**Hand-over note: vibrating drawing robot kit**

The customer is a children's craft and science brand. It has its kits made under contract and wants a new one from us, about 20,000 a year. A child of seven or more builds a small battery robot that stands on felt pens, shakes itself across a sheet of paper and leaves loops of colour. It is a low-priced gift, so cost matters a great deal.

What they need:

- At least three colours at once. Capped pens must not dry out between uses.
- Built by hand with no soldering and no push above 50 N. A screwdriver is allowed for the battery lid only.
- Built size within 120 x 160 x 230 mm, and under 200 g with cells.
- It stays upright on a drawing board tipped by 10°.
- Household cells, 3 V in all, that last 8 hours of running. It must still travel at the end of them.
- A drive in the class the brand already has on its test file: 3 V, 0.4 W, 4,100 rpm rated.
- The child can change how it moves without tools.
- A large printed character face, which must not stop a parent from changing the cells.
- Nothing in the box thicker than 60 mm.

It joins the brand's building system, so parts should be reusable there: holes on an 11 mm pitch, 4 mm axles, 6.5 mm round pins, and gears of module 1.5 with a 20° pressure angle.

It is used indoors on a table or floor. EN 71 and EN IEC 62115 apply, and ISO 11540 for the pen caps.

Our side is a normal contract toy maker: toolroom, moulding, printing and carton work, light metalwork, packing lines, and regular suppliers of electrical parts, stationery parts, fasteners and textiles.

# The design

**What the paper asks for**

I plan on 145 g; a cautious sum of the pieces comes nearer 160 g. At 145 g the robot weighs 1.42 N. With nib friction of 0.3 to 0.5 it slides at 0.43 to 0.71 N, so the shaker must pull harder than that, also on tired cells. The other cases are a tipped board, a child's push and a stalled motor.

**1. Shake sideways, high up and off centre**

The motor stands shaft up. A lying motor would shake it along one line of the paper only, and its upward pull of about 1.0 N can't lift the whole weight of 1.42 N. An upright one sends the same force round the compass, above the friction.

The unbalance turns 184 mm above the nibs. Its moment of 184 N mm exceeds the 37 N mm with which the weight holds the robot down sideways, so the nibs unload in turn. The shaft stands at the rear right corner, some 55 mm from the centre of mass. A motor in the middle would push without twisting; this one also turns the robot, which makes loops.

**2. Four legs**

The drive (26 g at x = 27.5 mm), the tower (18 g at 12) and the battery box (62 g at 2) put the centre of mass about 7 mm right of the middle and 105 mm up. Four feet on 66 x 88 mm leave 26 mm to the nearest edge, so it tips at about 14°. Three feet, one in front, would leave 9 mm and tip at 5°.

**3. Pens that are made as legs**

Bought markers in plain holes would slide to four different heights. At 80,000 a year our own barrel pays for its mould. It is 8.2 mm thick with a 9 mm ring, and the plate rests on that ring, so all legs are equally long. Three ribs grip the barrel 0.1 mm tight, and a latch clicks under the ring.

The cap holds a closed inner cup that seals on the barrel's nose. About 14 mm² of airway runs round the cup and out at the tip.

**4. A tower stiffer than the shake**

The rotor turns at 49 to 63 Hz. One ABS mast, 57 mm long with a 10 mm cross section, gives 3 x 2,200 x 154 / 57³ = 5.5 N/mm. With 34 g on top that is 64 Hz at best, right at the rotor's speed. Three masts in a right-angled triangle with short sides of 24.6 mm, on ribs of the plate, should reach about 70 Hz; this is an estimate to be tested.

Play would undo it, so four small nubs grip at each pin's root and its split end springs against the socket.

**5. Motor and rotor**

- **Motor:** a bought type 130 on 3 V, rated 4,100 rpm and 0.13 A, or 0.4 W. It stalls at 2.1 mN m and 0.5 A.
- **Running point:** about 3,550 rpm and a cautious 0.18 A, at 2.0 x (1 − 3,550/5,225) = 0.64 mN m. That is above its rated 0.53.
- **Unbalance:** the clip's fin has 0.62 g at 11.7 mm, or 7.3 g mm. This gives 1.15 N at 3,800 rpm on new cells, 1.0 N at 3,550 and 0.7 N at 2,950 on tired cells. The clip's eye, some 2.4 g mm at right angles to the fin, adds about 5%.
- **Bearing:** the force overhangs the front bush by 31 mm, with 26 mm between bearings. On new cells the bush carries 2.5 N, or 0.74 MPa at 0.4 m/s, which is light for sintered bronze. The rear bore, in the motor's nylon end cap, carries 1.4 N; its wear is to be tested.
- **Wheel:** a 42-tooth gear of module 1.5 turns under the clip. Its six holes take the system's axles as extra weights, so the child can change the gait. Three are packed with the kit, in ABS and 8 mm long, which clears the lead under the wheel and the fin above it. Each weighs 0.11 g and sits at 22 mm, which makes 2.3 g mm.
- **Joint:** a nylon adapter is pressed 6 mm on to the knurled shaft. A key on its flange drives the wheel and a flat the clip; a tongue and two barbs keep them on.

**6. Cells as counterweight**

Eight hours at 0.18 A need 1.4 Ah. AAA cells hold about 1 Ah, AA about 2 Ah. Two AA in a bought box, with switch, fuse and captive lid screw, stand on edge across the front and balance the motor. On edge the box takes 18.5 mm of deck instead of 35.

**7. A face that packs flat**

A PP shell 1.2 mm thick would weigh about 25 g and stand 80 mm thick in the carton. Printed card of 0.4 mm weighs about 7 g and lies flat. Hook-and-loop strips hold it, its back is open for the rotor, and a window shows the switch.

**8. Leads**

The box's pair ends in a keyed plug. A hook-and-loop wrap holds the socket to the first mast; from there two leads run over the clamp and down through its rear lug to the motor's tags. A 100 nF capacitor lies across the tags.

**Making**

- Plate: PVC, moulded with two slides for the rim's holes. Ribs and bosses are drafted, and windows in the deck form the latches.
- Barrels, caps, plugs, wheel: PP, moulded. The barrel needs a long core, the wheel a gate at its hub to come out round.
- Masts, clamp, connector, collar, clip, packed axles: ABS, moulded. Pockets keep the clamp's walls even.
- Adapter: PA6, parted along its axis.
- Shell: card, printed, die-cut and creased.
- Bought: motor, capacitor, battery box, cells, connector, nibs, ink reservoirs, hook-and-loop.

**Assembly**

1. Factory: fill, plug, nib and cap the pens. Push the wired motor up into its clamp until the hook clicks, thread the leads and click them into the socket. Add the collar and press on the adapter with the shaft's rear end supported.
2. Child: push four pens into the plate from below, then three masts from above.
3. Rock the clamp on to the masts, one pin after another, then the connector.
4. Push on the wheel, its slot over the adapter's key, then the clip.
5. Load the battery box, screw its lid down and stand it on its hook-and-loop pad between the buttresses.
6. Join the plug and wrap the socket to the mast.
7. Stick on the strips, fold the shell, glue its two corner tabs and press it on. Uncap and switch on.

To change the cells, peel off the shell, pull the plug, lift out the box and undo one screw.

**Check against the brief**

- Colours: met, four.
- Size: met, 101 x 143 x 206 mm over wheel and shell.
- Mass: met on estimate, 145 to 160 g; to be weighed.
- 10° board: met standing still, about 14°; to be tested while it shakes.
- 8 hours: met by capacity with the present fin, 2 Ah / 0.18 A = 11 h. The heavier one may draw 2 Ah / 8 h = 0.25 A at most; to be tested.
- Travel on tired cells: missed by the sum, and to be tested. 0.7 N only equals the friction on rough paper, and at 160 g it falls short of 0.78 N. The clip's fin must be heavier, which costs current and bearing life.
- Drive class: met by rating. In use it runs past the rated point, at 3,550 rpm and about 0.5 W. I must ask the brand whether its test file covers that, and test the motor's heat with the heavier fin.
- No soldering: met.
- No tools but the screwdriver: met. The lead socket has a hook-and-loop wrap, as a cable tie's tail would need scissors.
- Pushes under 50 N: to be tested. I expect 30 N for a leg and 40 N for a mast.
- Changeable movement: to be tested. One axle, pushed in by hand, brings the fin's unbalance to anything from 7.3 − 2.3 = 5.0 to 7.3 + 2.3 = 9.6 g mm, or the pull at 3,550 rpm from 0.7 to 1.3 N. Without axles in the box this kit alone couldn't do it, so three are packed, at extra cost. All three side by side count for 2.3 x (1 + 2 cos 60°) = 4.6 g mm. On the fin's side they make 11.9 g mm and 1.6 N; opposite it they leave 2.7 g mm, or 3.6 with the eye, and 0.5 N, which slides on smooth paper only, so the instructions must rule that out. On tired cells even one opposite the fin leaves only 0.5 N. Their grip in a 1.3 mm web must stand the speed, and with all three on the fin's side the current must stay within 0.25 A and the motor's bearings must last.
- Face: missed so far. The card gives it room; the artwork is still to be drawn.
- Cell change: met, though it takes four steps.
- Packed thickness: met, 53 mm for the motor in its clamp.
- Building system: partly met. The plate's pitch, the axle holes, the pins and the gear teeth fit. The spare sockets round the motor keep 6.47 mm or more all the way, as the masts' taper to 6.25 mm would stop a plain 6.5 mm pin before it is home. The masts' own sockets in plate and clamp do have that taper; they need a straight bore, and the masts' pins a thicker split end to stay tight in it, unless the buyer can do without. The wheel's own bore is round, as a flat would keep a plain 4 mm axle out; the axle goes in from below. The spare sockets are off the pitch, and I ask the buyer whether they may stay so.
- Pen drying, cap airflow: to be tested.
- Toy safety: missed, as the rotor is open; the first weak spot below says what its guard needs. The rest is to be tested, with the motor's heat in a stall, which at 0.5 A doesn't trip the 0.5 A fuse.
- Cost: not costed; parts, moulds and packing must be priced before release.

**Weak spots, all still open**

- The rotor is open, and its rim runs at 12 m/s. A guard must enclose it and cut the motor when lifted off. It must stand on the plate, as its weight would eat the tower's margin, and pack within 60 mm; size, mass, tipping and the fin must be worked out again with it, and its own sway kept clear of the rotor's speed.
- One lead passes about 3 mm under the wheel. It must be shortened to run beside the other, over the clamp.
- The tower's margin over the rotor is small and depends on sockets without play. Less unbalance also lets the rotor run faster, towards 70 Hz. It must be tested with each setting of the axles; if the tower sways up, the masts need thicker ribs.
- The legs sway at an estimated 24 to 35 Hz, which the rotor has to pass at each start. Whether it stays upright then is to be tested.

The guard, the heavier fin, the packed axles, the lead's new way and the face's artwork aren't in the model that follows. I hold back its release for them.

design.py (build123d, millimetres) builds the pieces and their assembly, and ends with product, the parts list, where each made piece names the folder of its shop programs. Its other words: bodies: what moves as one, the first standing still; joins: how the copies of a body hold; joints: a tree, each at 0 in the pose drawn; holds_by: the pair that keeps a setting, or hand, or load; flexible: thin and springy; cables: drawn only; order: each copy with the way it comes from, and how far; show: about six seconds of the product at work; in_place: wound, tied or threaded where it sits; yearly: how many are made in a year; spec: the ratings, loads, sizes and flows of such a product; drives: what moves each axis; tolerances: datums, sizes and fits that matter, by piece. Part 1 of 2:

FILE: design.py
"""Bot: four felt pens carry a plate, and a motor with a lopsided rotor shakes it across the paper."""

import math
from collections import namedtuple

from build123d import *


# The kit's system of holes and pins
GRID = 11  # pitch of the plate's holes
AXLE_D = 4
PIN_D = 6.5  # mast pins
PRESS = 0.08  # interference on the diameter of a fit that is pressed in the factory
HAND_PRESS = 0.03  # the same for a fit that the child pushes together; a shoulder and a barb locate each of these
GRIP_PRESS = 0.1  # the same on the narrow ribs and nubs that keep legs and masts free of play
TAPER = 0.8  # of the rotor's axle and of the sockets, so that they draw
SEAT = 2.5  # the socket of a straight part is straight over this length and opens by the taper
BARB, BARB_L, BARB_PLAY = 0.35, 1.8, 0.2  # pins and axle end in two barbed prongs
LEAD_IN = 0.3
DRAFT = 0.5  # ribs, bosses and cores
WALL_DRAFT = 1
SHUT_OFF = 3  # draft of the windows over the barbs

# Plate
PLATE_W, PLATE_H, PLATE_WALL = 78, 10, 1.6
PLATE_FRONT, PLATE_REAR = -55, 50
PLATE_FRONT_R, PLATE_REAR_R = 3, 6
PLATE_Z = 72  # underside over the floor
DECK_Z = PLATE_Z + PLATE_H
CEILING = PLATE_H - PLATE_WALL
RIM_DRAFT = 2
RIB_T, RIB_H = 1.3, 7
PEN_BOSS_D, MAST_BOSS_D = 11.2, 10.2
SOCKET_D, SOCKET_H = 10.2, 6  # mast sockets above the deck
PEN_X, PEN_Y = 3 * GRID, 4 * GRID
PENS = [(-PEN_X, -PEN_Y), (PEN_X, -PEN_Y), (-PEN_X, PEN_Y), (PEN_X, PEN_Y)]
# Three masts in a triangle and the plate's diagonal ribs keep the tower's own frequency, near 70 Hz on the nibs, above the rotor's 49 to 63 Hz
MASTS = [(GRID, 4 * GRID), (-GRID, 3 * GRID), (2 * GRID, 2 * GRID)]
RIB_SIDE, RIB_FRONT, RIB_REAR = PLATE_W / 2 - PLATE_WALL + 0.4, PLATE_FRONT + PLATE_WALL - 0.4, PLATE_REAR - PLATE_WALL + 0.4  # ribs end inside the rim
RIBS = [*zip(MASTS, MASTS[1:] + MASTS[:1]), *[((x, RIB_FRONT), (x, RIB_REAR)) for x, _ in MASTS[1:]], *[((x, RIB_FRONT), (x, y)) for x, y in PENS[:2]],
        *[(mast, end) for mast, side in zip(MASTS[1:], (-1, 1)) for end in ((side * RIB_SIDE, mast[1]), (-side * RIB_SIDE, -3 * GRID))]]
DECK_GRID = [(i * GRID, j * GRID) for i in range(-3, 4) for j in range(-4, 5)]  # a hole wherever there is room
RIM_HOLES_Y = [(j + 0.5) * GRID for j in range(-4, 3)]
RIM_HOLE_Z = 3.5
SPRUE_AT, SPRUE_D = (0, -GRID / 2), 3  # the sprue's stub under the deck, cut level with the rim

# Pen sockets, with heights from the plate's underside: three ribs steady the pen, and a latch clicks under its ring
PEN_PLAY, GRIP_R = 0.1, 0.8  # the bore's room round the pen, and the ribs' radius
LATCH_W, LATCH_T, LATCH_GAP = 4.2, 1.5, 90  # the gap in the boss is in degrees
LATCH_CATCH, LATCH_Z, LATCH_LEAD, LATCH_HOLD = 0.35, 1.2, 30, 50  # with these ramps and the ribs a pen goes in with 30 N and out with 40

# Pens, with heights from the cap's tip
PEN_D, BARREL_TOP, PEN_L = 8.2, 89.5, 95
BARREL_BORE, BARREL_SEAT, BAY_DRAFT = 6.7, 5, 0.55
NOSE_Z, NOSE_D, NOSE_L, NOSE_TAPER = 7.5, 4, 2.5, 3  # the seamless land that the cap seals on
CONE_Z, CONE_D = 17, 6.4
SHOULDER_Z, NECK_D = 22.5, 7.4
NIB_D, NIB_Z, NIB_L, NIB_GRIP = 2, 2.5, 28, 5
NIB_TAIL_D, THROAT_D, THROAT_L = 1.3, 1.4, 1.2  # the nib's shoulder stands on the ledge round this throat
THROAT_TOP = NOSE_Z + NIB_GRIP + THROAT_L
FEED_D, FEED_END_D = 4.6, 2.8  # the funnel behind the throat
VENT_W, VENT_R = 0.8, 1.25  # air groove beside the nib
RESERVOIR_D, RESERVOIR_Z = 5.2, 25
CAP_L, CAP_COLLAR_D, CAP_D, CAP_TIP_D = 29, 10, 9.6, 9.1
FLANGE_H = 0.8  # the flange that the cap stops on
PLUG_D, PLUG_WALL, PLUG_R = 8, 0.9, 1.2
PEN_RING, RING_Z, RING_LAND = 0.4, 1.6, 0.5  # the plate rests on this ring, so all four legs come out the same length
CAP_BEAD, CAP_BEAD_Z, CAP_RAMP = 0.2, 28, 0.8  # a ring inside the cap's lip
CAP_CATCH, CAP_LUG_W = 0.15, 2.5  # it clicks over two lugs on the neck, so the lip goes oval and is not stretched: 14 N with the seal
CUP_TOP, CUP_WALL, CUP_WAIST_Z, CUP_STEP, CUP_TIP_D, CUP_WEBS = 9.5, 0.75, 5, 0.5, 4, 3  # the inner cup that keeps the nib wet
CAP_VENT_D = 6.3  # ISO 11540: 14 mm2 of airway run from the cap's mouth past the cup and out through this hole in its tip
PLUG_BEAD, PLUG_BEAD_Z, PLUG_RAMP = 0.15, 87, 0.6

# Motor, type 130, with heights from the can's front
MOTOR_D, MOTOR_FLATS, MOTOR_L, END_CAP_L = 20.1, 15.1, 25, 5
CAN_L, CAN_WALL, CAN_R = MOTOR_L - END_CAP_L, 0.5, 0.9
SHAFT_D, SHAFT_OUT, SHAFT_BACK = 2, 15, 3  # the long shaft reaches three diameters into the adapter
KNURL_D, KNURL_L, KNURL_TEETH, KNURL_GROOVE = 2.04, 5, 12, 0.15
BOSS_D, BOSS_H = 6.15, 1.7
REAR_BOSS_D, REAR_BOSS_H, REAR_BOSS_FLAT = 10, 2.3, 3.55
BLOCK_W, BLOCK_H = 8.5, 1.4  # terminal block
KEY_W, KEY_H = 2.6, 1.3  # the end cap's key in the can's rim
LANCE_X, LANCE_Z, LANCE_W, LANCE_H = 4, -11, 0.7, 2.5  # holds the magnets
RUN = 0.04  # play of the shaft in its bearings
CORE_D, CORE_TOP, CORE_L, CORE_HUB_D, POLE_W, SHOE_T, POLE_GAP = 12.6, -5, 9, 4.4, 2, 0.9, 1.8
COIL_T, COIL_FROM, COIL_TO = 1.2, 2.3, 4.9
MAGNET_BORE, MAGNET_L, MAGNET_GAP = 13.4, 12, 8
COMMUTATOR_D, COMMUTATOR_L, WASHER_D, END_PLAY = 3.2, 6, 4, 0.1
BRUSH_T, BRUSH_W, BRUSH_L, BRUSH_SPLAY, BRUSH_Z = 0.3, 1.8, 12, 10, -22.4
CAPACITOR_D, CAPACITOR_T, CAPACITOR_LEG_D, CAPACITOR_UP = 4, 2, 0.5, 5

# Masts, clamp and connector
CLAMP_Z, CLAMP_H, CLAMP_WALL = 145, 10.5, 2.2
LUG_R, LUG_AT, CLAMP_BLEND = 4.8, 18.5, 1
CLAMP_LIP = 0.5  # a ledge over the can's rounded edge stops the motor upward
HOOK_W, HOOK_T, HOOK_REACH, HOOK_PLAY, HOOK_NOSE = 5.5, 1.7, 1.6, 0.1, 3.5  # an arm snaps under the motor's end cap and carries it
POCKET_WALL, POCKET_R = 1.7, 0.6
MAST_SPAN = math.dist(*MASTS[:2])
MAST_PLACES = [(0, 0), (-MAST_SPAN, 0), (0, -MAST_SPAN)]  # from the first mast, with x along the clamp
ARM_ANGLE = math.degrees(math.atan2(MASTS[0][1] - MASTS[1][1], MASTS[0][0] - MASTS[1][0]))
MAST_Z = DECK_Z + SOCKET_H
MAST_L, MAST_D, MAST_RIB, MAST_COLLAR, MAST_BAND = CLAMP_Z - MAST_Z, 10, 1.8, 2, 5.5  # the band takes the whole width of the leads' wrap
PIN_SEAT_L, PIN_NECK_D, PIN_CATCH_D, PIN_CATCH_AT, PIN_SLIT = 10, 5.3, 5.5, 14, (1.2, 13)  # slits: width and depth
PIN_ROOT_R = 0.5
SHANK_D = 6.3  # the pin's shank is straight, and only its springy end touches the tapered socket
NUB, NUB_ANGLE = 0.8, 70  # four square nubs grip at the pin's root, so that a child can push it home
NUB_D = PIN_D - HAND_PRESS + GRIP_PRESS
CONNECTOR_D, CONNECTOR_H, CONNECTOR_BAR, CONNECTOR_R = 11.6, 6, 2, 1.5
MOTOR_Z = CLAMP_Z + CLAMP_H
COLLAR_D, COLLAR_RIM, COLLAR_DOME, COLLAR_HUB_D, COLLAR_H, COLLAR_HOLE = 20.4, 1.1, 2.2, 6, 3.2, 3

# Rotor
ADAPTER_Z, SPOOL_H, SPOOL_D, SPOOL_NECK_D, SPOOL_FLANGE, SPOOL_CONE = 164.5, 4.8, 9.8, 5.4, 0.9, 0.5
SHAFT_BORE = 1.96  # for the knurled 2 mm shaft
WHEEL_FLAT, CLIP_FLAT = 1.6, 1.15  # the axle's two flats from its axis
WHEEL_KEY = (4.5, 1.6, 1)  # it stands on the adapter's flange and turns the wheel, whose bore is round
CLIP_STEP, AXLE_SLIT = 0.15, (1.2, 7.5)  # the axle is thinner in the clip, so that its barbs pass through the wheel
AXLE_EASE = 0.07  # wheel and clip clear the axle at their mouths and grip at the top, where the slotted hub and the prongs give
HUB_Z = ADAPTER_Z + SPOOL_H
HUB_D, HUB_H, HUB_R = 9.5, 9, 2
TONGUE_L, TONGUE_T, TONGUE_ARC, TONGUE_GAP, TONGUE_GAP_ARC = 6.5, 0.85, 50, 1, 110  # a tongue in the hub clicks into a notch in the axle and keeps the wheel down
NOTCH_L, NOTCH_PLAY = 1.6, 0.1
MODULE, TEETH, PRESSURE_ANGLE = 1.5, 42, 20
WHEEL_UP, WHEEL_T = 1.7, 4.7  # the rim's underside over the hub's, and its thickness
WHEEL_RIM, WHEEL_WEB, SPOKES, WHEEL_HOLES_AT = 2, 1.3, 6, 2 * GRID
CLIP_Z, CLIP_H, CLIP_HUB_D, CLIP_EYE_AT, CLIP_WING, CLIP_WING_T = 182, 9.5, 7.2, 9.2, 6.7, 2.4
FIN_T = 3.8
FIN_L = 20  # on tired cells its pull only equals the friction on rough paper

# Battery box, a bought unit, lying on its floor with the cells along x
CELL_D, CELL_L, PIP_D, PIP_H = 14.3, 50.3, 5.1, 1.2  # IEC LR6 (AA), 14.5 x 50.5 at most
BOX_L, BOX_W, BOX_H, BOX_WALL, BOX_R = 67, 35, 18.5, 1.3, 1.5
BOX_RIM = 9.5  # with the lid off the cells stand half out of the case, where two fingers take them
CELL_Y, CELL_Z, CELL_PLAY = 8.6, 8.7, 0.1
SADDLES_X, SADDLE_H = (-17, 10), 5
PARTITION_X, PARTITION_TOP = 23.6, 12
CONTACT_T, CONTACT_TOP, TERMINAL_W, SLOT_LIP = 0.4, 15.9, 9, 0.8  # the contacts stand in slots, under ribs of the lid
BRIDGE_W = 2 * CELL_Y + TERMINAL_W
BRIDGE_X = BOX_WALL - BOX_L / 2
CELL_FROM, CELL_TO = BRIDGE_X + CONTACT_T, PARTITION_X - CONTACT_T
RIVET_D, RIVET_H = 4.5, 0.5  # one at each pole: the plus pip bears on it, and it carries the spring at the other end
SPRING_D, SPRING_L = 5.5, CELL_TO - CELL_FROM - CELL_L - RIVET_H  # 8 long when free
LID_TONGUE, LID_PLAY = (10, 1, 16.6), 0.1  # width, thickness and height of the tongue that hooks into the far wall
SCREW_AT, SCREW_BOSS_D, SCREW_BOSS_TOP, SCREW_SEAT = (28.8, 11), 5.6, 11, 16.3
SCREW_D, SCREW_L, SCREW_HEAD, SCREW_THREAD_L = 2, 9, (3.8, 1.6), 4
SCREW_NECK_D, SCREW_THROAT = 1.4, (1.9, 1)  # the neck runs in a tapped throat of the lid, behind the thread, so the screw is captive
SWITCH_L, SWITCH_W, SWITCH_H, SWITCH_TRAVEL, SWITCH_PIN_L = 11, 6, 4.5, 3, 2.2
KNOB_L, KNOB_W, KNOB_OUT, KNOB_IN, SLIDER_W = 4, 3.4, 4, 1.5, 4.8
SWITCH_X, SWITCH_Y, SWITCH_Z = BOX_L / 2 - BOX_WALL, -5, 5
OUTLET_X, OUTLET_W = 28.5, 3  # way out for the leads

# The box stands on edge between four buttresses and two end stops, and lifts out for a change of cells
BOX_X, BOX_FRONT, BOX_PLAY = 2, -38, 0.2
BUTTRESS_L, BUTTRESS_TIP, BUTTRESS_H, BUTTRESS_T = 12, 2.5, 20, 1.5  # they stand over the long ribs
END_STOP_W, END_STOP_H = 10, 6
STRIP_T, PAD_L, PAD_W = 0.5, 40, 10  # either half of a hook-and-loop strip; the pad under the box

# Leads and their keyed connector, whose socket is held to the first mast by a hook-and-loop wrap
LEAD_D = 1.1
SOCKET_SIZE, PLUG_SIZE, PLUG_IN, PLUG_KEY, PLUG_PITCH, LEAD_GRIP = (4, 7.4, 14), (2.8, 5.6, 13), 7, 0.7, 2.5, 3
WRAP_W, WRAP_T, WRAP_LAP = 5, 1, 120  # the lap is in degrees
WRAP_Z, SOCKET_X = MAST_Z + MAST_L / 2, (MAST_D + SOCKET_SIZE[0]) / 2  # on the mast's middle band
SOCKET_TOP = WRAP_Z + WRAP_W / 2
PLUG_TOP = SOCKET_TOP - SOCKET_SIZE[2] + PLUG_IN

# Shell: corners of its inner skin, as y and z
CARD_T, CREASE_R, BROW_R, GLUE = 0.4, 0.4, 8, 0.05
TIP, SHOULDER, CHIN = (-21.5, 207.5), (-43, 135.5), (-57.3, 74.2)
REAR_SHOULDER, WAIST, FLARE, HEEL = (24.5, 139), (25, 91.5), (28.5, 87), (30, 76.5)
CHEEK_BULGE = 5
WINDOW_Y, WINDOW_Z, WINDOW_W, WINDOW_H = -33, 105.5, 11, 12
TAB_W, TAB_DROP, TAB_SLOPE, TAB_PEEK = 5.5, 18, 9, 1.6
CREASE_RELIEF, TIP_RELIEF = 0.8, 1.6  # creases stop short of each other
STRIP_W, STRIP_FROM, STRIP_TO = 4.5, -44, 22  # hook-and-loop holds the flanks, so the shell peels off and goes back on

BASE = (Align.CENTER, Align.CENTER, Align.MIN)
HANG = (Align.CENTER, Align.CENTER, Align.MAX)


def lean(height, degrees):
    return height * math.tan(math.radians(degrees))


def turned(*outline):
    """A solid of revolution about z from (radius, z) corners."""
    with BuildPart() as solid:
        with BuildSketch(Plane.XZ):
            Polygon(*dict.fromkeys(outline), align=None)
        revolve(axis=Axis.Z)
    return solid.part


def sector(r, degrees, toward):
    """A slice of a disc, so many degrees wide, about the direction toward."""
    ends = [Vector(r, 0).rotate(Axis.Z, toward + k * degrees / 2) for k in (-1, 0, 1)]
    with BuildSketch() as piece:
        with BuildLine():
            ThreePointArc(*ends)
            Polyline(ends[2], (0, 0), ends[0])
        make_face()
    return piece.sketch


def stack(*rows):
    """A solid through rectangles (z, x0, x1, y0, y1)."""
    with BuildPart() as solid:
        for z, x0, x1, y0, y1 in rows:
            with BuildSketch(Plane.XY.offset(z)):
                with Locations(((x0 + x1) / 2, (y0 + y1) / 2)):
                    Rectangle(abs(x1 - x0), abs(y1 - y0))
        loft(ruled=True)
    return solid.part


def socket(d, length, press=PRESS):
    """The push-fit bore for a straight pin of diameter d, from z = 0 up: a lead-in, a drafted mouth, and a straight seat."""
    r, start = (d - press) / 2, max(length - SEAT, LEAD_IN)
    mouth = r + lean(start - LEAD_IN, TAPER)
    return turned((0, 0), (mouth + LEAD_IN, 0), (mouth, LEAD_IN), (r, start), (r, length), (0, length))


def barbs(r, ramp=0):
    """Two barbs, toward -x and +x, for a bore of radius r that ends at z = 0. Pressed together they just pass it; with a ramp a pull undoes them."""
    head = turned((0, 0), (r - ramp, 0), (r, ramp), (r, 2 * BARB), (r - BARB - 0.15, BARB_L), (0, BARB_L))
    with BuildPart() as pair:
        with Locations((-BARB, 0), (BARB, 0)):
            add(head)
    return pair.part


def slit(width, depth):
    """It parts a pin that ends at z = 0 into two prongs, and widens both ways from y = 0."""
    with BuildPart() as gap:
        with BuildSketch(Plane.XZ):
            SlotOverall(2 * depth, width, rotation=90)
        extrude(amount=PIN_D, both=True, taper=-WALL_DRAFT)
    return gap.part


def pin_radius(along):
    """The kit's pin size, which the sockets follow: straight at the root, and tapered from there on."""
    return PIN_D / 2 - lean(max(along - SEAT, 0), TAPER)


def pin_socket():
    """The push-fit bore for a mast's pin, from z = 0 up, as long as the clamp is high."""
    wall = [(pin_radius(z) - HAND_PRESS / 2, z) for z in (PIN_ROOT_R, SEAT, CLAMP_H)]
    return turned((0, 0), (wall[0][0] + PIN_ROOT_R, 0), *wall, (0, CLAMP_H))


def pin_catch(length):
    """The bore that follows a pin's socket, from z = 0 up: a lead-in, a throat, and the room where the barbs spread."""
    r, throat, step = PIN_CATCH_D / 2, PIN_CATCH_AT - CLAMP_H, BARB + BARB_PLAY
    mouth = pin_radius(CLAMP_H) - HAND_PRESS / 2
    return turned((0, 0), (mouth, 0), (r + lean(throat - 2 * BARB, TAPER), 2 * BARB), (r, throat), (r + step, throat + step),
                  (r + step + lean(length - throat - step, WALL_DRAFT), length), (0, length))


def axle_outline(flat, z, grow=0):
    """The rotor's tapered axle at height z over the floor, with its flat on the +y side."""
    grow += lean(HUB_Z + HUB_H - z, TAPER)
    with BuildSketch() as outline:
        Circle(AXLE_D / 2 + grow)
        with Locations((0, flat + grow)):
            Rectangle(2 * AXLE_D, AXLE_D, align=(Align.CENTER, Align.MIN), mode=Mode.SUBTRACT)
    return outline.sketch


def axle_socket(flat, start, length, step=0):
    """The push-fit bore, from z = 0 up, of a piece that sits on the axle at height start."""
    rows = ((0, AXLE_EASE + LEAD_IN), (LEAD_IN, AXLE_EASE), (length, 0))
    with BuildPart() as bore:
        loft([Plane.XY.offset(z) * axle_outline(flat, start + z, grow - step - HAND_PRESS / 2) for z, grow in rows], ruled=True)
    return bore.part


def plate_outline(inset=0):
    with BuildSketch() as outline:
        with Locations((0, (PLATE_FRONT + PLATE_REAR) / 2)):
            Rectangle(PLATE_W - 2 * inset, PLATE_REAR - PLATE_FRONT - 2 * inset)
        fillet(outline.vertices().group_by(Axis.Y)[-1], PLATE_REAR_R - inset)
        fillet(outline.vertices().group_by(Axis.Y)[0], PLATE_FRONT_R - inset)
    return outline.sketch


RING_R = PEN_D / 2 + PEN_RING
LATCH_Y = RING_R + PEN_PLAY  # the latch's inner face
PEN_SOCKETS = [Location((x, y), 45 + 90 * turn) for (x, y), turn in zip(PENS, (3, 0, 2, 1))]  # each latch faces the plate's middle


def pen_socket():
    """The bore for a pen, from the plate's underside up: room for the ring, its seat, and a bore with three ribs. The latch is on the +y side."""
    r, seat = PEN_D / 2 + PEN_PLAY, RING_Z + RING_LAND
    grip = (PEN_D - GRIP_PRESS) / 2
    with BuildPart() as bore:
        Cone(r + lean(PLATE_H, DRAFT), r, PLATE_H, align=BASE)
        with PolarLocations(grip + GRIP_R, 3, -90):
            Cylinder(GRIP_R, PLATE_H, align=BASE, mode=Mode.SUBTRACT)
        add(turned((0, 0), (LATCH_Y + lean(seat, WALL_DRAFT), 0), (LATCH_Y, seat - PEN_PLAY), (grip - LEAD_IN, seat + RING_R - grip + LEAD_IN), (0, seat + RING_R - grip + LEAD_IN)))
    return bore.part


def latch_half(z):
    return LATCH_W / 2 + lean(z - LATCH_Z, SHUT_OFF)


def latch_window():
    """The room over a latch's barb, up through the deck."""
    tip, back = RING_R - LATCH_CATCH, LATCH_Z + (LATCH_CATCH + PEN_PLAY) / lean(1, LATCH_HOLD)
    with BuildPart() as window:
        add(stack(*[(z, -latch_half(z), latch_half(z), LATCH_Y - 1.5 - lean(z, SHUT_OFF), LATCH_Y + lean(z - back, DRAFT)) for z in (LATCH_Z, PLATE_H + 1)]))
        split(bisect_by=Plane((0, tip, LATCH_Z), z_dir=(0, -1, lean(1, LATCH_HOLD))))
    return window.part


def pen_latch():
    """A finger that hangs from the deck; its barb lies under the pen's ring."""
    tip, land = RING_R - LATCH_CATCH, LATCH_Z - BARB_PLAY
    rows = ((0, tip + lean(land, LATCH_LEAD)), (land, tip), (CEILING, tip))
    with BuildPart() as latch:
        add(stack(*[(z, -latch_half(z), latch_half(z), face, LATCH_Y + LATCH_T + lean(z, WALL_DRAFT)) for z, face in rows]))
    return latch.part


def deck_holes():
    """The places of the grid that are clear of ribs, bosses and the battery box's pad."""
    ribs = [Edge.make_line(a, b) for a, b in RIBS]
    return [(x, y) for x, y in DECK_GRID
            if min(rib.distance_to((x, y, 0)) for rib in ribs) > AXLE_D - RIB_T / 2 and min(math.dist((x, y), p) for p in PENS + MASTS) >= GRID
            and not BOX_FRONT < y < BOX_FRONT + BOX_H]


def make_plate():
    with BuildPart() as plate:
        extrude(plate_outline(), PLATE_H, taper=RIM_DRAFT)
        extrude(plate_outline(PLATE_WALL), CEILING, taper=RIM_DRAFT, mode=Mode.SUBTRACT)
        with Locations(*[(side * PLATE_W / 2, y, RIM_HOLE_Z) for side in (-1, 1) for y in RIM_HOLES_Y]):
            Cylinder((AXLE_D - PRESS) / 2, 2 * PLATE_WALL + 1, rotation=(0, 90, 0), mode=Mode.SUBTRACT)
        for (x0, y0), (x1, y1) in RIBS:
            with BuildSketch(Plane.XY.offset(CEILING)):
                with Locations(((x0 + x1) / 2, (y0 + y1) / 2)):
                    Rectangle(math.hypot(x1 - x0, y1 - y0), RIB_T, rotation=math.degrees(math.atan2(y1 - y0, x1 - x0)))
            extrude(amount=-RIB_H, taper=DRAFT)
        for places, d in ((PENS, PEN_BOSS_D), (MASTS, MAST_BOSS_D), ([SPRUE_AT], SPRUE_D + 2 * lean(CEILING, WALL_DRAFT))):
            with Locations(*places):
                Cone(d / 2 - lean(CEILING, WALL_DRAFT), d / 2, CEILING, align=BASE)
        with Locations(*[(x, y, PLATE_H) for x, y in MASTS]):
            Cone(SOCKET_D / 2, SOCKET_D / 2 - lean(SOCKET_H, WALL_DRAFT), SOCKET_H, align=BASE)
        for x, _ in MASTS[1:]:  # buttresses, with a lead-in for the box
            for face, way in ((BOX_FRONT - BOX_PLAY, -1), (BOX_FRONT + BOX_H + BOX_PLAY, 1)):
                rows = ((0, 0, BUTTRESS_L), (BUTTRESS_H - 1, lean(BUTTRESS_H, DRAFT), BUTTRESS_TIP + 0.5), (BUTTRESS_H, 1, BUTTRESS_TIP))
                add(stack(*[(PLATE_H + z, x - half, x + half, face + way * near, face + way * far) for z, near, far in rows for half in [BUTTRESS_T / 2 - lean(z, DRAFT)]]))
        with BuildSketch(Plane.XY.offset(PLATE_H)):  # end stops
            with Locations((BOX_X, BOX_FRONT + BOX_H / 2)):
                with GridLocations(BOX_L + 2 * BOX_PLAY + BUTTRESS_T, 0, 2, 1):
                    Rectangle(BUTTRESS_T, END_STOP_W)
        extrude(amount=END_STOP_H, taper=RIM_DRAFT)
        with BuildPart(mode=Mode.PRIVATE) as gap:
            extrude(sector(PEN_BOSS_D / 2 + 1, LATCH_GAP, 90), CEILING, dir=(0, 0, 1), taper=DRAFT)
        with Locations(*PEN_SOCKETS):
            add(pen_socket(), mode=Mode.SUBTRACT)
            add(gap.part, mode=Mode.SUBTRACT)
            add(pen_latch())
            add(latch_window(), mode=Mode.SUBTRACT)
        with Locations(*[Location((x, y, PLATE_H + SOCKET_H), (180, 0, 0)) for x, y in MASTS]):
            add(pin_socket(), mode=Mode.SUBTRACT)
            with Locations((0, 0, CLAMP_H)):
                add(pin_catch(PLATE_H + SOCKET_H - CLAMP_H), mode=Mode.SUBTRACT)
        with Locations(*[(x, y, PLATE_H) for x, y in deck_holes()]):
            CounterSinkHole((AXLE_D - PRESS) / 2, (AXLE_D - PRESS) / 2 + LEAD_IN, PLATE_WALL, counter_sink_angle=90)
    return plate.part


def snap_seat(r, top, foot, ring_z, ring, ramp):
    """Corners of a tapered seat, going up to radius r at top, with a snap ring or its groove at ring_z."""
    wall = lambda z, out=0: (r - lean(top - z, TAPER) + out, z)
    return [wall(foot), wall(ring_z - ramp), wall(ring_z, ring), *[wall(z) for z in sorted({min(ring_z + ramp, top), top})]]


CAP_SEAT = snap_seat(PEN_D / 2, CAP_L, CAP_TIP_D / 2, CAP_BEAD_Z, -CAP_BEAD, CAP_RAMP)
PLUG_SEAT = snap_seat(BARREL_BORE / 2, BARREL_TOP, BARREL_TOP - BARREL_SEAT, PLUG_BEAD_Z, PLUG_BEAD, PLUG_RAMP)
CUP_SEAL = (NOSE_D / 2 + lean(CUP_TOP - LEAD_IN - NOSE_Z, NOSE_TAPER) - PRESS / 2, CUP_TOP - LEAD_IN)  # the cup's lip, which the nose stretches
CUP_WAIST = (CUP_SEAL[0] + CUP_WALL + 0.05, CUP_WAIST_Z)


def barrel_bore():
    """The room in a pen barrel behind the throat: plug seat, reservoir bay and funnel."""
    bay_r, bay_top = PLUG_SEAT[0]
    return turned((0, THROAT_TOP), (FEED_END_D / 2, THROAT_TOP), (FEED_D / 2 - lean(RESERVOIR_Z - CONE_Z, WALL_DRAFT), CONE_Z), (FEED_D / 2, RESERVOIR_Z),
                  (bay_r - lean(bay_top - RESERVOIR_Z, BAY_DRAFT), RESERVOIR_Z), *PLUG_SEAT, (0, BARREL_TOP))


def make_pen_barrel():
    r, nose, neck, ring = PEN_D / 2, NOSE_D / 2, NECK_D / 2, PLATE_Z + RING_Z
    _, ramp_foot, bead, *_ = CAP_SEAT
    crest = (bead[0] + CAP_CATCH, bead[1] + (ramp_foot[1] - bead[1]) * CAP_CATCH / (ramp_foot[0] - bead[0]))  # on the lower ramp of the cap's ring
    with BuildPart() as lugs:
        add(turned((0, SHOULDER_Z + 2), (neck, SHOULDER_Z + 2), crest, bead, (neck, bead[1] + LEAD_IN), (0, bead[1] + LEAD_IN)))
        Box(PEN_D * 2, CAP_LUG_W, CAP_L, align=BASE, mode=Mode.INTERSECT)
    with BuildPart() as barrel:
        add(turned((0, NOSE_Z), (nose - 0.15, NOSE_Z), (nose + lean(LEAD_IN, NOSE_TAPER), NOSE_Z + LEAD_IN), (nose + lean(NOSE_L, NOSE_TAPER), NOSE_Z + NOSE_L),
                   (CONE_D / 2, CONE_Z), (neck, SHOULDER_Z), (neck, CAP_L - LEAD_IN), (r - 0.05, CAP_L),
                   (RING_R, CAP_L), (RING_R, CAP_L + FLANGE_H), (r, CAP_L + FLANGE_H + PEN_RING),
                   (r, ring - PEN_RING / lean(1, LATCH_HOLD)), (RING_R, ring), (RING_R, ring + RING_LAND), (r, ring + RING_LAND + PEN_RING),
                   (r, BARREL_TOP - LEAD_IN), (r - LEAD_IN, BARREL_TOP), (0, BARREL_TOP)))
        add(lugs.part)
        add(barrel_bore(), mode=Mode.SUBTRACT)
        with Locations((0, 0, NOSE_Z)):
            add(socket(NIB_D, NIB_GRIP), mode=Mode.SUBTRACT)
            Cylinder(THROAT_D / 2, THROAT_TOP - NOSE_Z, align=BASE, mode=Mode.SUBTRACT)
        with BuildSketch(Plane.XY.offset(NOSE_Z)):
            with Locations((VENT_R / 2, 0)):
                SlotOverall(VENT_R, VENT_W)
        extrude(amount=THROAT_TOP - NOSE_Z, taper=DRAFT, mode=Mode.SUBTRACT)
    return barrel.part


def cap_vent():
    """The ring of air in the cap's tip, between the dome and the cup's cone."""
    waist, z = CUP_WAIST
    return turned((CUP_TIP_D / 2, 0), (CAP_VENT_D / 2, 0), (CAP_VENT_D / 2 - lean(z, SHUT_OFF), z), (waist - CUP_STEP, z))


def make_pen_cap():
    """A sleeve that is open at both ends, and in it, on three webs, a closed cup."""
    tip, (bore, _) = CAP_TIP_D / 2, CAP_SEAT[0]
    collar_foot = CAP_COLLAR_D / 2 - lean(CAP_L - SHOULDER_Z, TAPER)
    (seal, seal_z), (waist, _) = CUP_SEAL, CUP_WAIST
    with BuildPart() as cap:
        with BuildSketch(Plane.XZ):
            with BuildLine():
                Polyline((tip, tip), (CAP_D / 2, SHOULDER_Z - 0.2), (collar_foot, SHOULDER_Z), (CAP_COLLAR_D / 2, CAP_L), *CAP_SEAT[::-1])
                CenterArc((0, tip), bore, -90, 90)
                Line((0, tip - bore), (0, 0))
                CenterArc((0, tip), tip, -90, 90)
            make_face()
        revolve(axis=Axis.Z)
        for turn in range(0, 360, 360 // CUP_WEBS):
            with BuildPart():
                with BuildSketch():
                    with PolarLocations((waist + tip) / 2 - 0.4, 1, turn):
                        Rectangle(tip - waist, CUP_WALL + 0.15)
                extrude(amount=seal_z - 2, taper=DRAFT)
                add(turned((0, tip - bore), (waist - 0.5, tip - bore), (tip - 0.4, tip - 1), (tip - 0.4, CUP_TOP), (0, CUP_TOP)), mode=Mode.INTERSECT)
        add(turned((0, CUP_WALL / 2), (CUP_TIP_D / 4, CUP_WALL / 2), (waist, CUP_WALL), (waist - lean(CUP_TOP, DRAFT), CUP_TOP), (0, CUP_TOP)))
        add(turned((0, 1), (CUP_TIP_D / 2 - CUP_WALL, 1), (seal - CUP_STEP, CUP_WAIST_Z + CUP_STEP), (seal - lean(seal_z - CUP_WAIST_Z, DRAFT), CUP_WAIST_Z + 1), CUP_SEAL,
                   (seal + 0.15, CUP_TOP), (0, CUP_TOP)), mode=Mode.SUBTRACT)
        add(cap_vent(), mode=Mode.SUBTRACT)
    return cap.part


def plug_hollow():
    r, depth = PLUG_SEAT[0][0] - PLUG_WALL, BARREL_SEAT + PEN_L - BARREL_TOP - PLUG_R
    with BuildPart() as hollow:
        with Locations((0, 0, -BARREL_SEAT)):
            Cone(r, r - lean(depth, DRAFT), depth, align=BASE)
        fillet(hollow.edges().sort_by(Axis.Z)[-1], PLUG_WALL / 2)
    return hollow.part


def make_pen_plug():
    head, spigot = PEN_L - BARREL_TOP, [(r + PRESS / 2, z - BARREL_TOP) for r, z in PLUG_SEAT]
    with BuildPart() as plug:
        Cone(PLUG_D / 2, PLUG_D / 2 - lean(head, 2 * WALL_DRAFT), head, align=BASE)
        fillet(plug.edges().sort_by(Axis.Z)[-1], PLUG_R)
        add(turned((0, -BARREL_SEAT), *spigot, (0, 0)))
        chamfer(plug.edges().filter_by(GeomType.CIRCLE).sort_by(Axis.Z)[0], LEAD_IN / 2)
        add(plug_hollow(), mode=Mode.SUBTRACT)
    return plug.part


def make_nib():
    """A round point, a shoulder, and a thin tail that reaches into the reservoir."""
    with BuildPart() as nib:
        Cylinder(NIB_D / 2, NOSE_Z + NIB_GRIP - NIB_Z, align=BASE)
        fillet(nib.edges().sort_by(Axis.Z)[0], 0.45 * NIB_D)
        with Locations((0, 0, NIB_L)):
            Cylinder(NIB_TAIL_D / 2, NIB_L - NIB_D, align=HANG)
        chamfer(nib.edges().sort_by(Axis.Z)[-1], LEAD_IN)
    return nib.part


def make_reservoir():
    with BuildPart() as reservoir:
        Cylinder(RESERVOIR_D / 2, BARREL_TOP - BARREL_SEAT - RESERVOIR_Z, align=BASE)
        Cylinder(NIB_TAIL_D / 2, NIB_Z + NIB_L - RESERVOIR_Z, align=BASE, mode=Mode.SUBTRACT)  # pierced by the nib
    return reservoir.part


def make_mast():
    """The same at both ends, so that it goes in either way up."""
    half, r, shank, neck = MAST_L / 2, MAST_D / 2, SHANK_D / 2, PIN_NECK_D / 2
    flute = half - MAST_COLLAR - MAST_BAND / 2
    ends = [Location((0, 0, half)), Location((0, 0, -half), (180, 0, 0))]
    nub_end, nub_foot = PIN_ROOT_R + NUB, PIN_ROOT_R + NUB + 2 * LEAD_IN
    with BuildPart() as nubs:
        with BuildSketch():
            with GridLocations(NUB_D * math.cos(math.radians(NUB_ANGLE)), 0, 2, 1):
                Rectangle(NUB, MAST_D)
        extrude(amount=nub_foot)
        add(turned((0, 0), (NUB_D / 2, 0), (NUB_D / 2, nub_end), (shank, nub_foot), (0, nub_foot)), mode=Mode.INTERSECT)
    with BuildPart() as pin:
        add(turned((0, 0), (shank, 0), (shank, PIN_SEAT_L), (neck, CLAMP_H), (neck, PIN_CATCH_AT + BARB), (0, PIN_CATCH_AT + BARB)))
        with Locations((0, 0, PIN_CATCH_AT)):
            add(barbs(PIN_CATCH_D / 2, ramp=BARB))
        with Locations((0, 0, PIN_CATCH_AT + BARB_L)):
            add(slit(*PIN_SLIT), mode=Mode.SUBTRACT)
    with BuildPart() as mast:
        Cylinder(r, MAST_L)
        with Locations(*ends):
            add(pin.part)
        fillet([e for e in mast.edges().filter_by(GeomType.CIRCLE) if abs(e.radius - shank) < 1e-6 and abs(abs(e.arc_center.Z) - half) < 1e-6], PIN_ROOT_R)
        with Locations(*ends):
            add(nubs.part)
        for face in (Plane.XZ, Plane.XZ.rotated((0, 0, 180))):  # flutes leave a cross between the collars and the middle band
            with BuildSketch(face.offset(r)):
                with GridLocations(MAST_RIB + r, flute + MAST_BAND, 2, 2):
                    Rectangle(r, flute)
            extrude(amount=MAST_RIB / 2 - r, taper=2 * WALL_DRAFT, mode=Mode.SUBTRACT)
    return mast.part


def can_outline(grow=0):
    """The type 130 can: round, with two flats."""
    with BuildSketch() as outline:
        Circle(MOTOR_D / 2 + grow)
        Rectangle(2 * MOTOR_D, MOTOR_FLATS + 2 * grow, mode=Mode.INTERSECT)
    return outline.sketch


HOOK_X, HOOK_Z = -MOTOR_D / 2 - HOOK_PLAY, CLAMP_H - MOTOR_L  # the hook's inner corner, from the clamp's underside


def hook_half(z):
    return HOOK_W / 2 + lean(z - HOOK_Z, SHUT_OFF)


def hook_window():
    """The room over the hook, up through the clamp."""
    return stack(*[(z, HOOK_X - lean(z - HOOK_Z, DRAFT), HOOK_X + 2 * HOOK_REACH + lean(z - HOOK_Z, SHUT_OFF), -hook_half(z), hook_half(z)) for z in (HOOK_Z, CLAMP_H + 1)])


def make_motor_clamp():
    """A ring round the motor with four socket lugs; from the -x lug two arms run on to the other masts, and a hook hangs under it."""
    masts = [(x - LUG_AT, y) for x, y in MAST_PLACES]
    tail = masts[1][0]
    grip, seat = -PRESS / 2, CLAMP_H - CLAMP_LIP - SEAT
    mouth = grip + lean(seat - LEAD_IN, TAPER)
    hook_back = lambda z: HOOK_X - HOOK_T - lean(z - HOOK_Z, WALL_DRAFT)
    with BuildPart() as clamp:
        for z in (0, CLAMP_H):
            inset = lean(z, DRAFT)
            with BuildSketch(Plane.XY.offset(z)) as outline:
                add(can_outline(CLAMP_WALL + LEAD_IN - inset))
                SlotCenterPoint(((LUG_AT + tail) / 2, 0), (LUG_AT, 0), 2 * (LUG_R - inset))
                SlotCenterPoint((0, 0), (0, LUG_AT), 2 * (LUG_R - inset))
                with Locations((-LUG_AT, -MAST_SPAN / 2)):
                    Rectangle(2 * (LUG_R - inset), MAST_SPAN)
                with Locations(masts[2]):
                    Circle(LUG_R - inset)
                fillet([v for v in outline.vertices() if LUG_R - 1 < min(abs(v.X), abs(v.Y)) and abs(v.Y) < LUG_AT - 1 and tail + 1 < v.X < LUG_AT - 1], CLAMP_BLEND + inset)
        loft(ruled=True)
        bore = ((0, mouth + LEAD_IN), (LEAD_IN, mouth), (seat, grip), (seat + SEAT, grip), (CLAMP_H, grip - CLAMP_LIP))
        loft([Plane.XY.offset(z) * can_outline(grow) for z, grow in bore], ruled=True, mode=Mode.SUBTRACT)
        barb = HOOK_REACH - MOTOR_D / 2
        rows = ((HOOK_Z - HOOK_NOSE, HOOK_X), (HOOK_Z - 2 * LEAD_IN, barb), (2 * LEAD_IN, barb))
        add(stack(*[(z, hook_back(z), face, -hook_half(z), hook_half(z)) for z, face in rows]))
        add(hook_window(), mode=Mode.SUBTRACT)
        with Locations((LUG_AT, 0), (0, LUG_AT), (0, -LUG_AT)):  # spare sockets, wide enough for the system's plain pins
            add(socket(PIN_D, CLAMP_H, HAND_PRESS), mode=Mode.SUBTRACT)
        with Locations(*masts):
            add(pin_socket(), mode=Mode.SUBTRACT)
        eye = PIN_D / 2 + POCKET_WALL
        pockets = [((0, 0), 0, MOTOR_D / 2 + POCKET_WALL, LUG_AT - eye), ((0, 0), 180, -hook_back(0), LUG_AT - eye + LEAD_IN)]  # they keep the walls even
        pockets += [((0, 0), turn, MOTOR_FLATS / 2 + POCKET_WALL, LUG_AT - eye) for turn in (90, 270)] + [(masts[0], turn, eye, MAST_SPAN - eye) for turn in (180, 270)]
        for centre, turn, start, end in pockets:
            for z in (0, CLAMP_H):
                inset = lean(z, DRAFT)
                with BuildSketch(Plane.XY.offset(z)):
                    with Locations(centre), PolarLocations((start + end) / 2, 1, turn):
                        RectangleRounded(end - start - 2 * inset, 2 * (LUG_R - POCKET_WALL - inset), POCKET_R - inset)
            loft(ruled=True, mode=Mode.SUBTRACT)
    return clamp.part


def make_mast_connector():
    """It snaps on to the three masts and keeps the clamp down on their collars."""
    with BuildPart() as connector:
        with Locations(*MAST_PLACES):
            Cone(CONNECTOR_D / 2, CONNECTOR_D / 2 - lean(CONNECTOR_H, 2 * WALL_DRAFT), CONNECTOR_H, align=BASE)
        fillet(connector.edges().group_by(Axis.Z)[-1], CONNECTOR_R)
        for turn in (180, 270):
            with BuildSketch():
                with PolarLocations(MAST_SPAN / 2, 1, turn):
                    Rectangle(MAST_SPAN, CONNECTOR_BAR)
            extrude(amount=CONNECTOR_H / 2, taper=WALL_DRAFT)
        with Locations(*MAST_PLACES):
            add(pin_catch(CONNECTOR_H), mode=Mode.SUBTRACT)
    return connector.part


def make_motor_collar():
    """A cover over the motor's front. It carries nothing, and is captive on the shaft under the adapter."""
    r, hub = COLLAR_D / 2, COLLAR_HUB_D / 2
    with BuildPart() as collar:
        with BuildSketch(Plane.XZ):
            with BuildLine():
                Polyline((hub, COLLAR_DOME + 0.4), (hub - 0.1, COLLAR_H), (COLLAR_HOLE / 2, COLLAR_H), (COLLAR_HOLE / 2, 0), (r, 0), (r - 0.1, COLLAR_RIM))
                ThreePointArc((r - 0.1, COLLAR_RIM), ((r + hub) / 2, COLLAR_DOME - 0.1), (hub, COLLAR_DOME + 0.4))
            make_face()
        revolve(axis=Axis.Z)
        add(socket(BOSS_D, BOSS_H, HAND_PRESS), mode=Mode.SUBTRACT)
    return collar.part


def shaft_bore():
    r, depth = SHAFT_BORE / 2, MOTOR_Z + SHAFT_OUT - ADAPTER_Z
    return turned((0, 0), (r + LEAD_IN, 0), (r, LEAD_IN), (r, depth), (0, depth))


def make_adapter():
    flange, neck, catch = SPOOL_D / 2, SPOOL_NECK_D / 2, CLIP_Z + CLIP_H + BARB_PLAY
    section = lambda flat, z, grow=0: Plane.XY.offset(z - ADAPTER_Z) * axle_outline(flat, z, grow)
    narrowing = lean(catch - HUB_Z - HUB_H, TAPER) + CLIP_STEP + HAND_PRESS / 2  # of the clip's bore at its top
    with BuildPart() as tip:
        add(barbs(AXLE_D / 2 - narrowing))
        split(bisect_by=Plane.XZ.offset(narrowing - CLIP_FLAT))
    with BuildPart() as adapter:
        add(turned((0, 0), (flange, 0), (flange, SPOOL_FLANGE), (neck, SPOOL_FLANGE + SPOOL_CONE), (neck, SPOOL_H - SPOOL_FLANGE - SPOOL_CONE),
                   (flange, SPOOL_H - SPOOL_FLANGE), (flange, SPOOL_H), (0, SPOOL_H)))
        loft([section(WHEEL_FLAT, HUB_Z), section(WHEEL_FLAT, CLIP_Z)], ruled=True)
        # the deeper flat leaves a step that stops the clip
        loft([section(CLIP_FLAT, CLIP_Z, -CLIP_STEP), section(CLIP_FLAT, catch, -CLIP_STEP)], ruled=True)
        with Locations((0, 0, catch - ADAPTER_Z)):
            add(tip.part)
        with Locations((0, 0, catch + BARB_L - ADAPTER_Z)):
            add(slit(*AXLE_SLIT), mode=Mode.SUBTRACT)
        with Locations((0, BARB + NOTCH_PLAY / 2 - AXLE_D / 2, SPOOL_H + HUB_H + NOTCH_PLAY)):  # the notch for the hub's tongue
            Box(AXLE_D, AXLE_D, NOTCH_L, align=(Align.CENTER, Align.MAX, Align.MAX), mode=Mode.SUBTRACT)
        with Locations((0, 0, SPOOL_H)):  # the wheel's key
            Box(*WHEEL_KEY, align=(Align.MIN, Align.CENTER, Align.MIN))
        add(shaft_bore(), mode=Mode.SUBTRACT)
    return adapter.part


def tooth_outline(inset):
    """One involute tooth on the +x axis, reaching into the rim."""
    pitch = MODULE * TEETH / 2
    base = pitch * math.cos(math.radians(PRESSURE_ANGLE))
    involute = lambda r: math.tan(math.acos(base / r)) - math.acos(base / r)
    half_angle = lambda r: math.degrees(math.pi / (2 * TEETH) + involute(pitch) - involute(r) - 1.2 * inset / r)
    flank = [Vector(r, 0).rotate(Axis.Z, half_angle(r)) for r in (pitch - 1.25 * MODULE, pitch, pitch + MODULE - inset)]
    other = [Vector(p.X, -p.Y) for p in flank]
    sunk = Vector(WHEEL_RIM / 2, 0)
    with BuildSketch() as tooth:
        with BuildLine():
            ThreePointArc(*other)
            Line(other[2], flank[2])
            ThreePointArc(*flank[::-1])
            Polyline(flank[0], flank[0] - sunk, other[0] - sunk, other[0])
        make_face()
    return tooth.sketch


def tongue_gap():
    """The slot in the hub's top that frees its tongue, on the -y side."""
    back = AXLE_D / 2 + TONGUE_T
    with BuildPart() as gap:
        with BuildSketch(Plane.XY.offset(HUB_H)):
            add(sector(back + TONGUE_GAP, TONGUE_GAP_ARC, -90))
            add(sector(back, TONGUE_ARC, -90), mode=Mode.SUBTRACT)
            Circle(AXLE_D / 4, mode=Mode.SUBTRACT)
        extrude(amount=-TONGUE_L, taper=DRAFT)
    return gap.part


def make_gear_wheel():
    root = MODULE * (TEETH / 2 - 1.25)
    under, recess = Plane.XY.offset(WHEEL_UP), WHEEL_T - WHEEL_WEB
    grip, (_, key_w, key_h) = (AXLE_D - HAND_PRESS) / 2, WHEEL_KEY
    mouth = grip + AXLE_EASE + lean(HUB_H - LEAD_IN, TAPER)
    with BuildPart() as tooth:
        loft([under * tooth_outline(0), under.offset(WHEEL_T) * tooth_outline(lean(WHEEL_T, WALL_DRAFT))], ruled=True)
    with BuildPart() as wheel:
        with Locations(under):
            Cone(root, root - lean(WHEEL_T, DRAFT), WHEEL_T, align=BASE)
            Cone(root - WHEEL_RIM, root - WHEEL_RIM - lean(recess, 2 * WALL_DRAFT), recess, align=BASE, mode=Mode.SUBTRACT)
        with PolarLocations(0, TEETH):
            add(tooth.part)
        for k in range(SPOKES // 2):  # ribs under the web
            with BuildSketch(under.offset(recess)):
                Rectangle(2 * root - WHEEL_RIM, RIB_T, rotation=k * 360 / SPOKES)
            extrude(amount=-recess, taper=WALL_DRAFT)
        with BuildPart() as hub:
            add(turned((0, 0), (HUB_D / 2 - 0.1, 0), (HUB_D / 2, WHEEL_UP + recess), (HUB_D / 2, WHEEL_UP + WHEEL_T), (HUB_D / 2 - 0.1, HUB_H), (0, HUB_H)))
            fillet(hub.edges().sort_by(Axis.Z)[-1], HUB_R / 2)
        with PolarLocations(WHEEL_HOLES_AT, SPOKES, 180 / SPOKES):  # for the kit's axles as extra weights
            Cylinder((AXLE_D - PRESS) / 2, HUB_H, align=BASE, mode=Mode.SUBTRACT)
        add(turned((0, 0), (mouth + LEAD_IN, 0), (mouth, LEAD_IN), (grip, HUB_H), (0, HUB_H)), mode=Mode.SUBTRACT)  # round, so that a plain axle goes in too
        Box(HUB_D, key_w + BARB_PLAY, key_h + BARB_PLAY, align=(Align.MIN, Align.CENTER, Align.MIN), mode=Mode.SUBTRACT)  # the slot for the adapter's key
        with BuildSketch(Plane.YZ):  # the tongue's barb
            with Locations((-AXLE_D / 2, HUB_H)):
                Polygon((-BARB, 0), (-BARB, NOTCH_PLAY - NOTCH_L), (BARB, -LEAD_IN), (BARB, 0), align=None)
        extrude(amount=TONGUE_GAP, both=True)
        add(tongue_gap(), mode=Mode.SUBTRACT)
    return wheel.part


def make_rotor_clip():
    """The unbalance: an eye on one side of the hub, a short wing on the other and a fin across them."""
    with BuildPart() as clip:
        with Locations((0, 0), (-CLIP_EYE_AT, 0)):
            Cone(CLIP_HUB_D / 2, CLIP_HUB_D / 2 - lean(CLIP_H, DRAFT), CLIP_H, align=BASE)
        with BuildSketch():
            with Locations(((CLIP_WING - CLIP_EYE_AT) / 2, 0)):
                RectangleRounded(CLIP_WING + CLIP_EYE_AT, CLIP_WING_T, 0.6)
        extrude(amount=CLIP_H, taper=DRAFT)
        with BuildSketch():
            with Locations((0, -FIN_L / 2)):
                RectangleRounded(FIN_T, FIN_L, 0.8)
        extrude(amount=CLIP_H, taper=DRAFT)
        with Locations((-CLIP_EYE_AT, 0)):
            add(socket(AXLE_D, CLIP_H), mode=Mode.SUBTRACT)
        add(axle_socket(CLIP_FLAT, CLIP_Z, CLIP_H, CLIP_STEP), mode=Mode.SUBTRACT)
    return clip.part


def make_motor_can():
    with BuildPart() as can:
        extrude(can_outline(), -CAN_L)
        fillet(can.faces().sort_by(Axis.Z)[-1].edges(), CAN_R)
        Cylinder(BOSS_D / 2, BOSS_H, align=BASE)
        extrude(Plane.XY.offset(-CAN_WALL) * can_outline(-CAN_WALL), -CAN_L, mode=Mode.SUBTRACT)
        with Locations((0, 0, BOSS_H - CAN_WALL)):
            Cylinder(BOSS_D / 2 - CAN_WALL, BOSS_H, align=HANG, mode=Mode.SUBTRACT)
        Cylinder(SHAFT_D / 2 + 0.3, BOSS_H, align=BASE, mode=Mode.SUBTRACT)
        with Locations((0, -MOTOR_FLATS / 2, -CAN_L)):
            Box(KEY_W, 4 * CAN_WALL, KEY_H, align=BASE, mode=Mode.SUBTRACT)
        with Locations(*[(side * LANCE_X, 0, LANCE_Z) for side in (-1, 1)]):
            Box(LANCE_W, MOTOR_D, LANCE_H, mode=Mode.SUBTRACT)
    return can.part


def make_motor_bush():
    with BuildPart() as bush:
        with Locations((0, 0, -CAN_WALL)):
            Cylinder(BOSS_D / 2 - CAN_WALL, BOSS_H, align=BASE)
        Hole((SHAFT_D + RUN) / 2)
    return bush.part


def make_motor_magnet():
    with BuildPart() as magnet:
        with BuildSketch():
            add(can_outline(-CAN_WALL))
            Circle(MAGNET_BORE / 2, mode=Mode.SUBTRACT)
            with Locations((MAGNET_GAP / 2, 0)):
                Rectangle(MOTOR_D, MOTOR_D, align=(Align.MIN, Align.CENTER), mode=Mode.INTERSECT)
        extrude(amount=MAGNET_L / 2, both=True)
    return magnet.part


def make_motor_brush():
    """A leaf along y: one end lies on the commutator, the other is the solder tag."""
    with BuildPart() as brush:
        with Locations((0, BRUSH_L / 2 - 1, 0)):
            Box(BRUSH_T, BRUSH_L, BRUSH_W)
    return brush.part


BRUSHES = [Rot(0, 0, -side * BRUSH_SPLAY) * Pos(side * (COMMUTATOR_D + BRUSH_T) / 2, 0, BRUSH_Z) for side in (-1, 1)]
TAGS = [(place * Pos(0, BRUSH_L - 1, 0)).position for place in BRUSHES]


def make_motor_end_cap():
    back = Plane.XY.offset(-MOTOR_L)
    with BuildPart() as cap:
        extrude(back * can_outline(), END_CAP_L)
        fillet(cap.faces().sort_by(Axis.Z)[0].edges(), CAN_R)
        extrude(Plane.XY.offset(-CAN_L) * can_outline(-CAN_WALL), KEY_H)
        with Locations((0, -MOTOR_FLATS / 2, -CAN_L)):
            Box(KEY_W, CAN_WALL, KEY_H, align=(Align.CENTER, Align.MIN, Align.MIN))
        with Locations((0, MOTOR_FLATS / 2, -MOTOR_L)):
            Box(BLOCK_W, 2 * BLOCK_H, END_CAP_L, align=BASE)
        with BuildSketch(back):
            Circle(REAR_BOSS_D / 2)
            with Locations((0, -REAR_BOSS_FLAT)):
                Rectangle(REAR_BOSS_D, REAR_BOSS_D, align=(Align.CENTER, Align.MAX), mode=Mode.SUBTRACT)
        extrude(amount=-REAR_BOSS_H)
        extrude(back.offset(1) * can_outline(-3 * CAN_WALL), 2 * END_CAP_L, mode=Mode.SUBTRACT)
        with Locations(back):
            Cylinder((SHAFT_D + RUN) / 2, 2 * END_CAP_L, mode=Mode.SUBTRACT)
        with Locations(*BRUSHES):
            add(make_motor_brush(), mode=Mode.SUBTRACT)
    return cap.part

def make_motor_armature():
    """The shaft with its knurl, its thrust washer and the three-pole stack."""
    with BuildPart() as armature:
        with Locations((0, 0, SHAFT_OUT)):
            Cylinder(SHAFT_D / 2, SHAFT_OUT + MOTOR_L + SHAFT_BACK, align=HANG)
        chamfer(armature.edges().filter_by(GeomType.CIRCLE), 0.2)
        with Locations((0, 0, SHAFT_OUT - 2 * LEAD_IN)):
            Cylinder(KNURL_D / 2, KNURL_L, align=HANG)
            with PolarLocations(KNURL_D / 2, KNURL_TEETH):
                Box(KNURL_GROOVE, KNURL_GROOVE, KNURL_L, rotation=(0, 0, 45), align=HANG, mode=Mode.SUBTRACT)
        with Locations((0, 0, -CAN_WALL - END_PLAY)):
            Cylinder(WASHER_D / 2, CAN_WALL, align=HANG)
        with BuildSketch(Plane.XY.offset(CORE_TOP)):
            Circle(CORE_D / 2)
            Circle(CORE_D / 2 - SHOE_T, mode=Mode.SUBTRACT)
            with PolarLocations(CORE_D / 2, 3, 60):
                Rectangle(3 * SHOE_T, POLE_GAP, mode=Mode.SUBTRACT)
            with PolarLocations(0, 3):
                Rectangle((CORE_D - SHOE_T) / 2, POLE_W, align=(Align.MIN, Align.CENTER))
            Circle(CORE_HUB_D / 2)
        extrude(amount=-CORE_L)
    return armature.part


def make_motor_coil():
    with BuildPart() as coil:
        with BuildSketch(Plane.YZ.offset(COIL_FROM)):
            RectangleRounded(POLE_W + 2 * COIL_T, CORE_L + 3 * COIL_T, 1.5 * COIL_T)
            Rectangle(POLE_W, CORE_L, mode=Mode.SUBTRACT)
        extrude(amount=COIL_TO - COIL_FROM)
    return coil.part


def make_motor_commutator():
    with BuildPart() as commutator:
        Cylinder(COMMUTATOR_D / 2, COMMUTATOR_L, align=BASE)
        Hole(SHAFT_D / 2)
        with PolarLocations(COMMUTATOR_D / 2, 3):
            Box(0.5, 0.2, COMMUTATOR_L, align=BASE, mode=Mode.SUBTRACT)
    return commutator.part


def make_capacitor():
    """A ceramic disc whose legs lie against the inner sides of the motor's tags."""
    leg_x = TAGS[1].X - BRUSH_T / 2 - CAPACITOR_LEG_D / 2 - 0.1
    with BuildPart() as capacitor:
        with Locations((0, 0, CAPACITOR_UP)):
            Cylinder(CAPACITOR_D / 2, CAPACITOR_T, rotation=(90, 0, 0))
        fillet(capacitor.edges().filter_by(GeomType.CIRCLE), CAPACITOR_T / 3)
        for side in (-1, 1):
            with BuildLine(Plane.XZ) as leg:
                FilletPolyline((side * leg_x, -BRUSH_W / 2), (side * leg_x, BRUSH_W), (side * CAPACITOR_LEG_D, CAPACITOR_UP), radius=1)
            with BuildSketch(Plane.XY.offset(-BRUSH_W / 2)):
                with Locations((side * leg_x, 0)):
                    Circle(CAPACITOR_LEG_D / 2)
            sweep(path=leg.wire())
    return capacitor.part


def box_shell():
    """Case and lid before they are parted."""
    with BuildPart() as shell:
        with BuildSketch():
            RectangleRounded(BOX_L, BOX_W, BOX_R)
        extrude(amount=BOX_H)
        fillet(shell.faces().filter_by(Axis.Z).edges(), BOX_R / 2)
        with Locations((0, 0, BOX_H / 2)):
            Box(BOX_L - 2 * BOX_WALL, BOX_W - 2 * BOX_WALL, BOX_H - 2 * BOX_WALL, mode=Mode.SUBTRACT)
    return shell.part


def lid_room(play=0):
    """All above the case's rim but its far wall."""
    return stack(*[(z, BRIDGE_X + play, BOX_L, -BOX_W, BOX_W) for z in (BOX_RIM, 2 * BOX_H)])


def make_battery_box():
    floor, across = Plane.XY.offset(BOX_WALL), BOX_W - 2 * BOX_WALL
    tongue_w, tongue_t, tongue_z = LID_TONGUE
    with BuildPart() as box:
        add(box_shell())
        add(lid_room(), mode=Mode.SUBTRACT)
        with Locations(floor):
            with Locations(*[(x, 0) for x in SADDLES_X]):
                Box(RIB_T, across, SADDLE_H, align=BASE)
        with Locations((0, -CELL_Y, CELL_Z), (0, CELL_Y, CELL_Z)):
            Cylinder(CELL_D / 2 + CELL_PLAY, CELL_L, rotation=(0, 90, 0), mode=Mode.SUBTRACT)
        with Locations(floor):
            with Locations((PARTITION_X + RIB_T / 2, 0)):
                Box(RIB_T, across - 2 * LID_PLAY, PARTITION_TOP - BOX_WALL, align=BASE)
            for x, middle, width in ((BRIDGE_X + CONTACT_T, 0, BRIDGE_W), *[(CELL_TO, y, TERMINAL_W) for y in (-CELL_Y, CELL_Y)]):  # slots for the contacts
                with Locations((x, middle - width / 2), (x, middle + width / 2)):
                    Box(2 * CONTACT_T, 2 * SLOT_LIP, BOX_RIM - BOX_WALL, align=BASE)
                with Locations((x + math.copysign(CONTACT_T / 2, x), middle)):
                    Box(CONTACT_T, width, BOX_RIM - BOX_WALL, align=BASE, mode=Mode.SUBTRACT)
            with Locations((SWITCH_X - SWITCH_H / 2, SWITCH_Y)):  # the switch's pocket
                Box(SWITCH_H + 2 * SLOT_LIP, SWITCH_L + 2 * SLOT_LIP, SWITCH_W / 2, align=BASE)
                with Locations((0, 0, SWITCH_Z - BOX_WALL)):
                    Box(SWITCH_H, SWITCH_L, SWITCH_W, mode=Mode.SUBTRACT)
            with Locations(SCREW_AT):
                Cylinder(SCREW_BOSS_D / 2, SCREW_BOSS_TOP - BOX_WALL, align=BASE)
        with Locations((*SCREW_AT, SCREW_BOSS_TOP)):
            Hole(SCREW_D / 2, SCREW_THREAD_L + 1)
        with Locations((BOX_L / 2, SWITCH_Y, SWITCH_Z)):
            Box(2 * BOX_WALL, KNOB_L + SWITCH_TRAVEL + 0.4, KNOB_W + 0.4, mode=Mode.SUBTRACT)
        with Locations((OUTLET_X, -BOX_W / 2, BOX_RIM)):
            Box(OUTLET_W, 2 * BOX_WALL, LEAD_D + 0.4, align=HANG, mode=Mode.SUBTRACT)
        with Locations((-BOX_L / 2, 0, tongue_z)):
            Box(2 * BOX_WALL, tongue_w + 2 * LID_PLAY, tongue_t + 2 * LID_PLAY, mode=Mode.SUBTRACT)
    return box.part
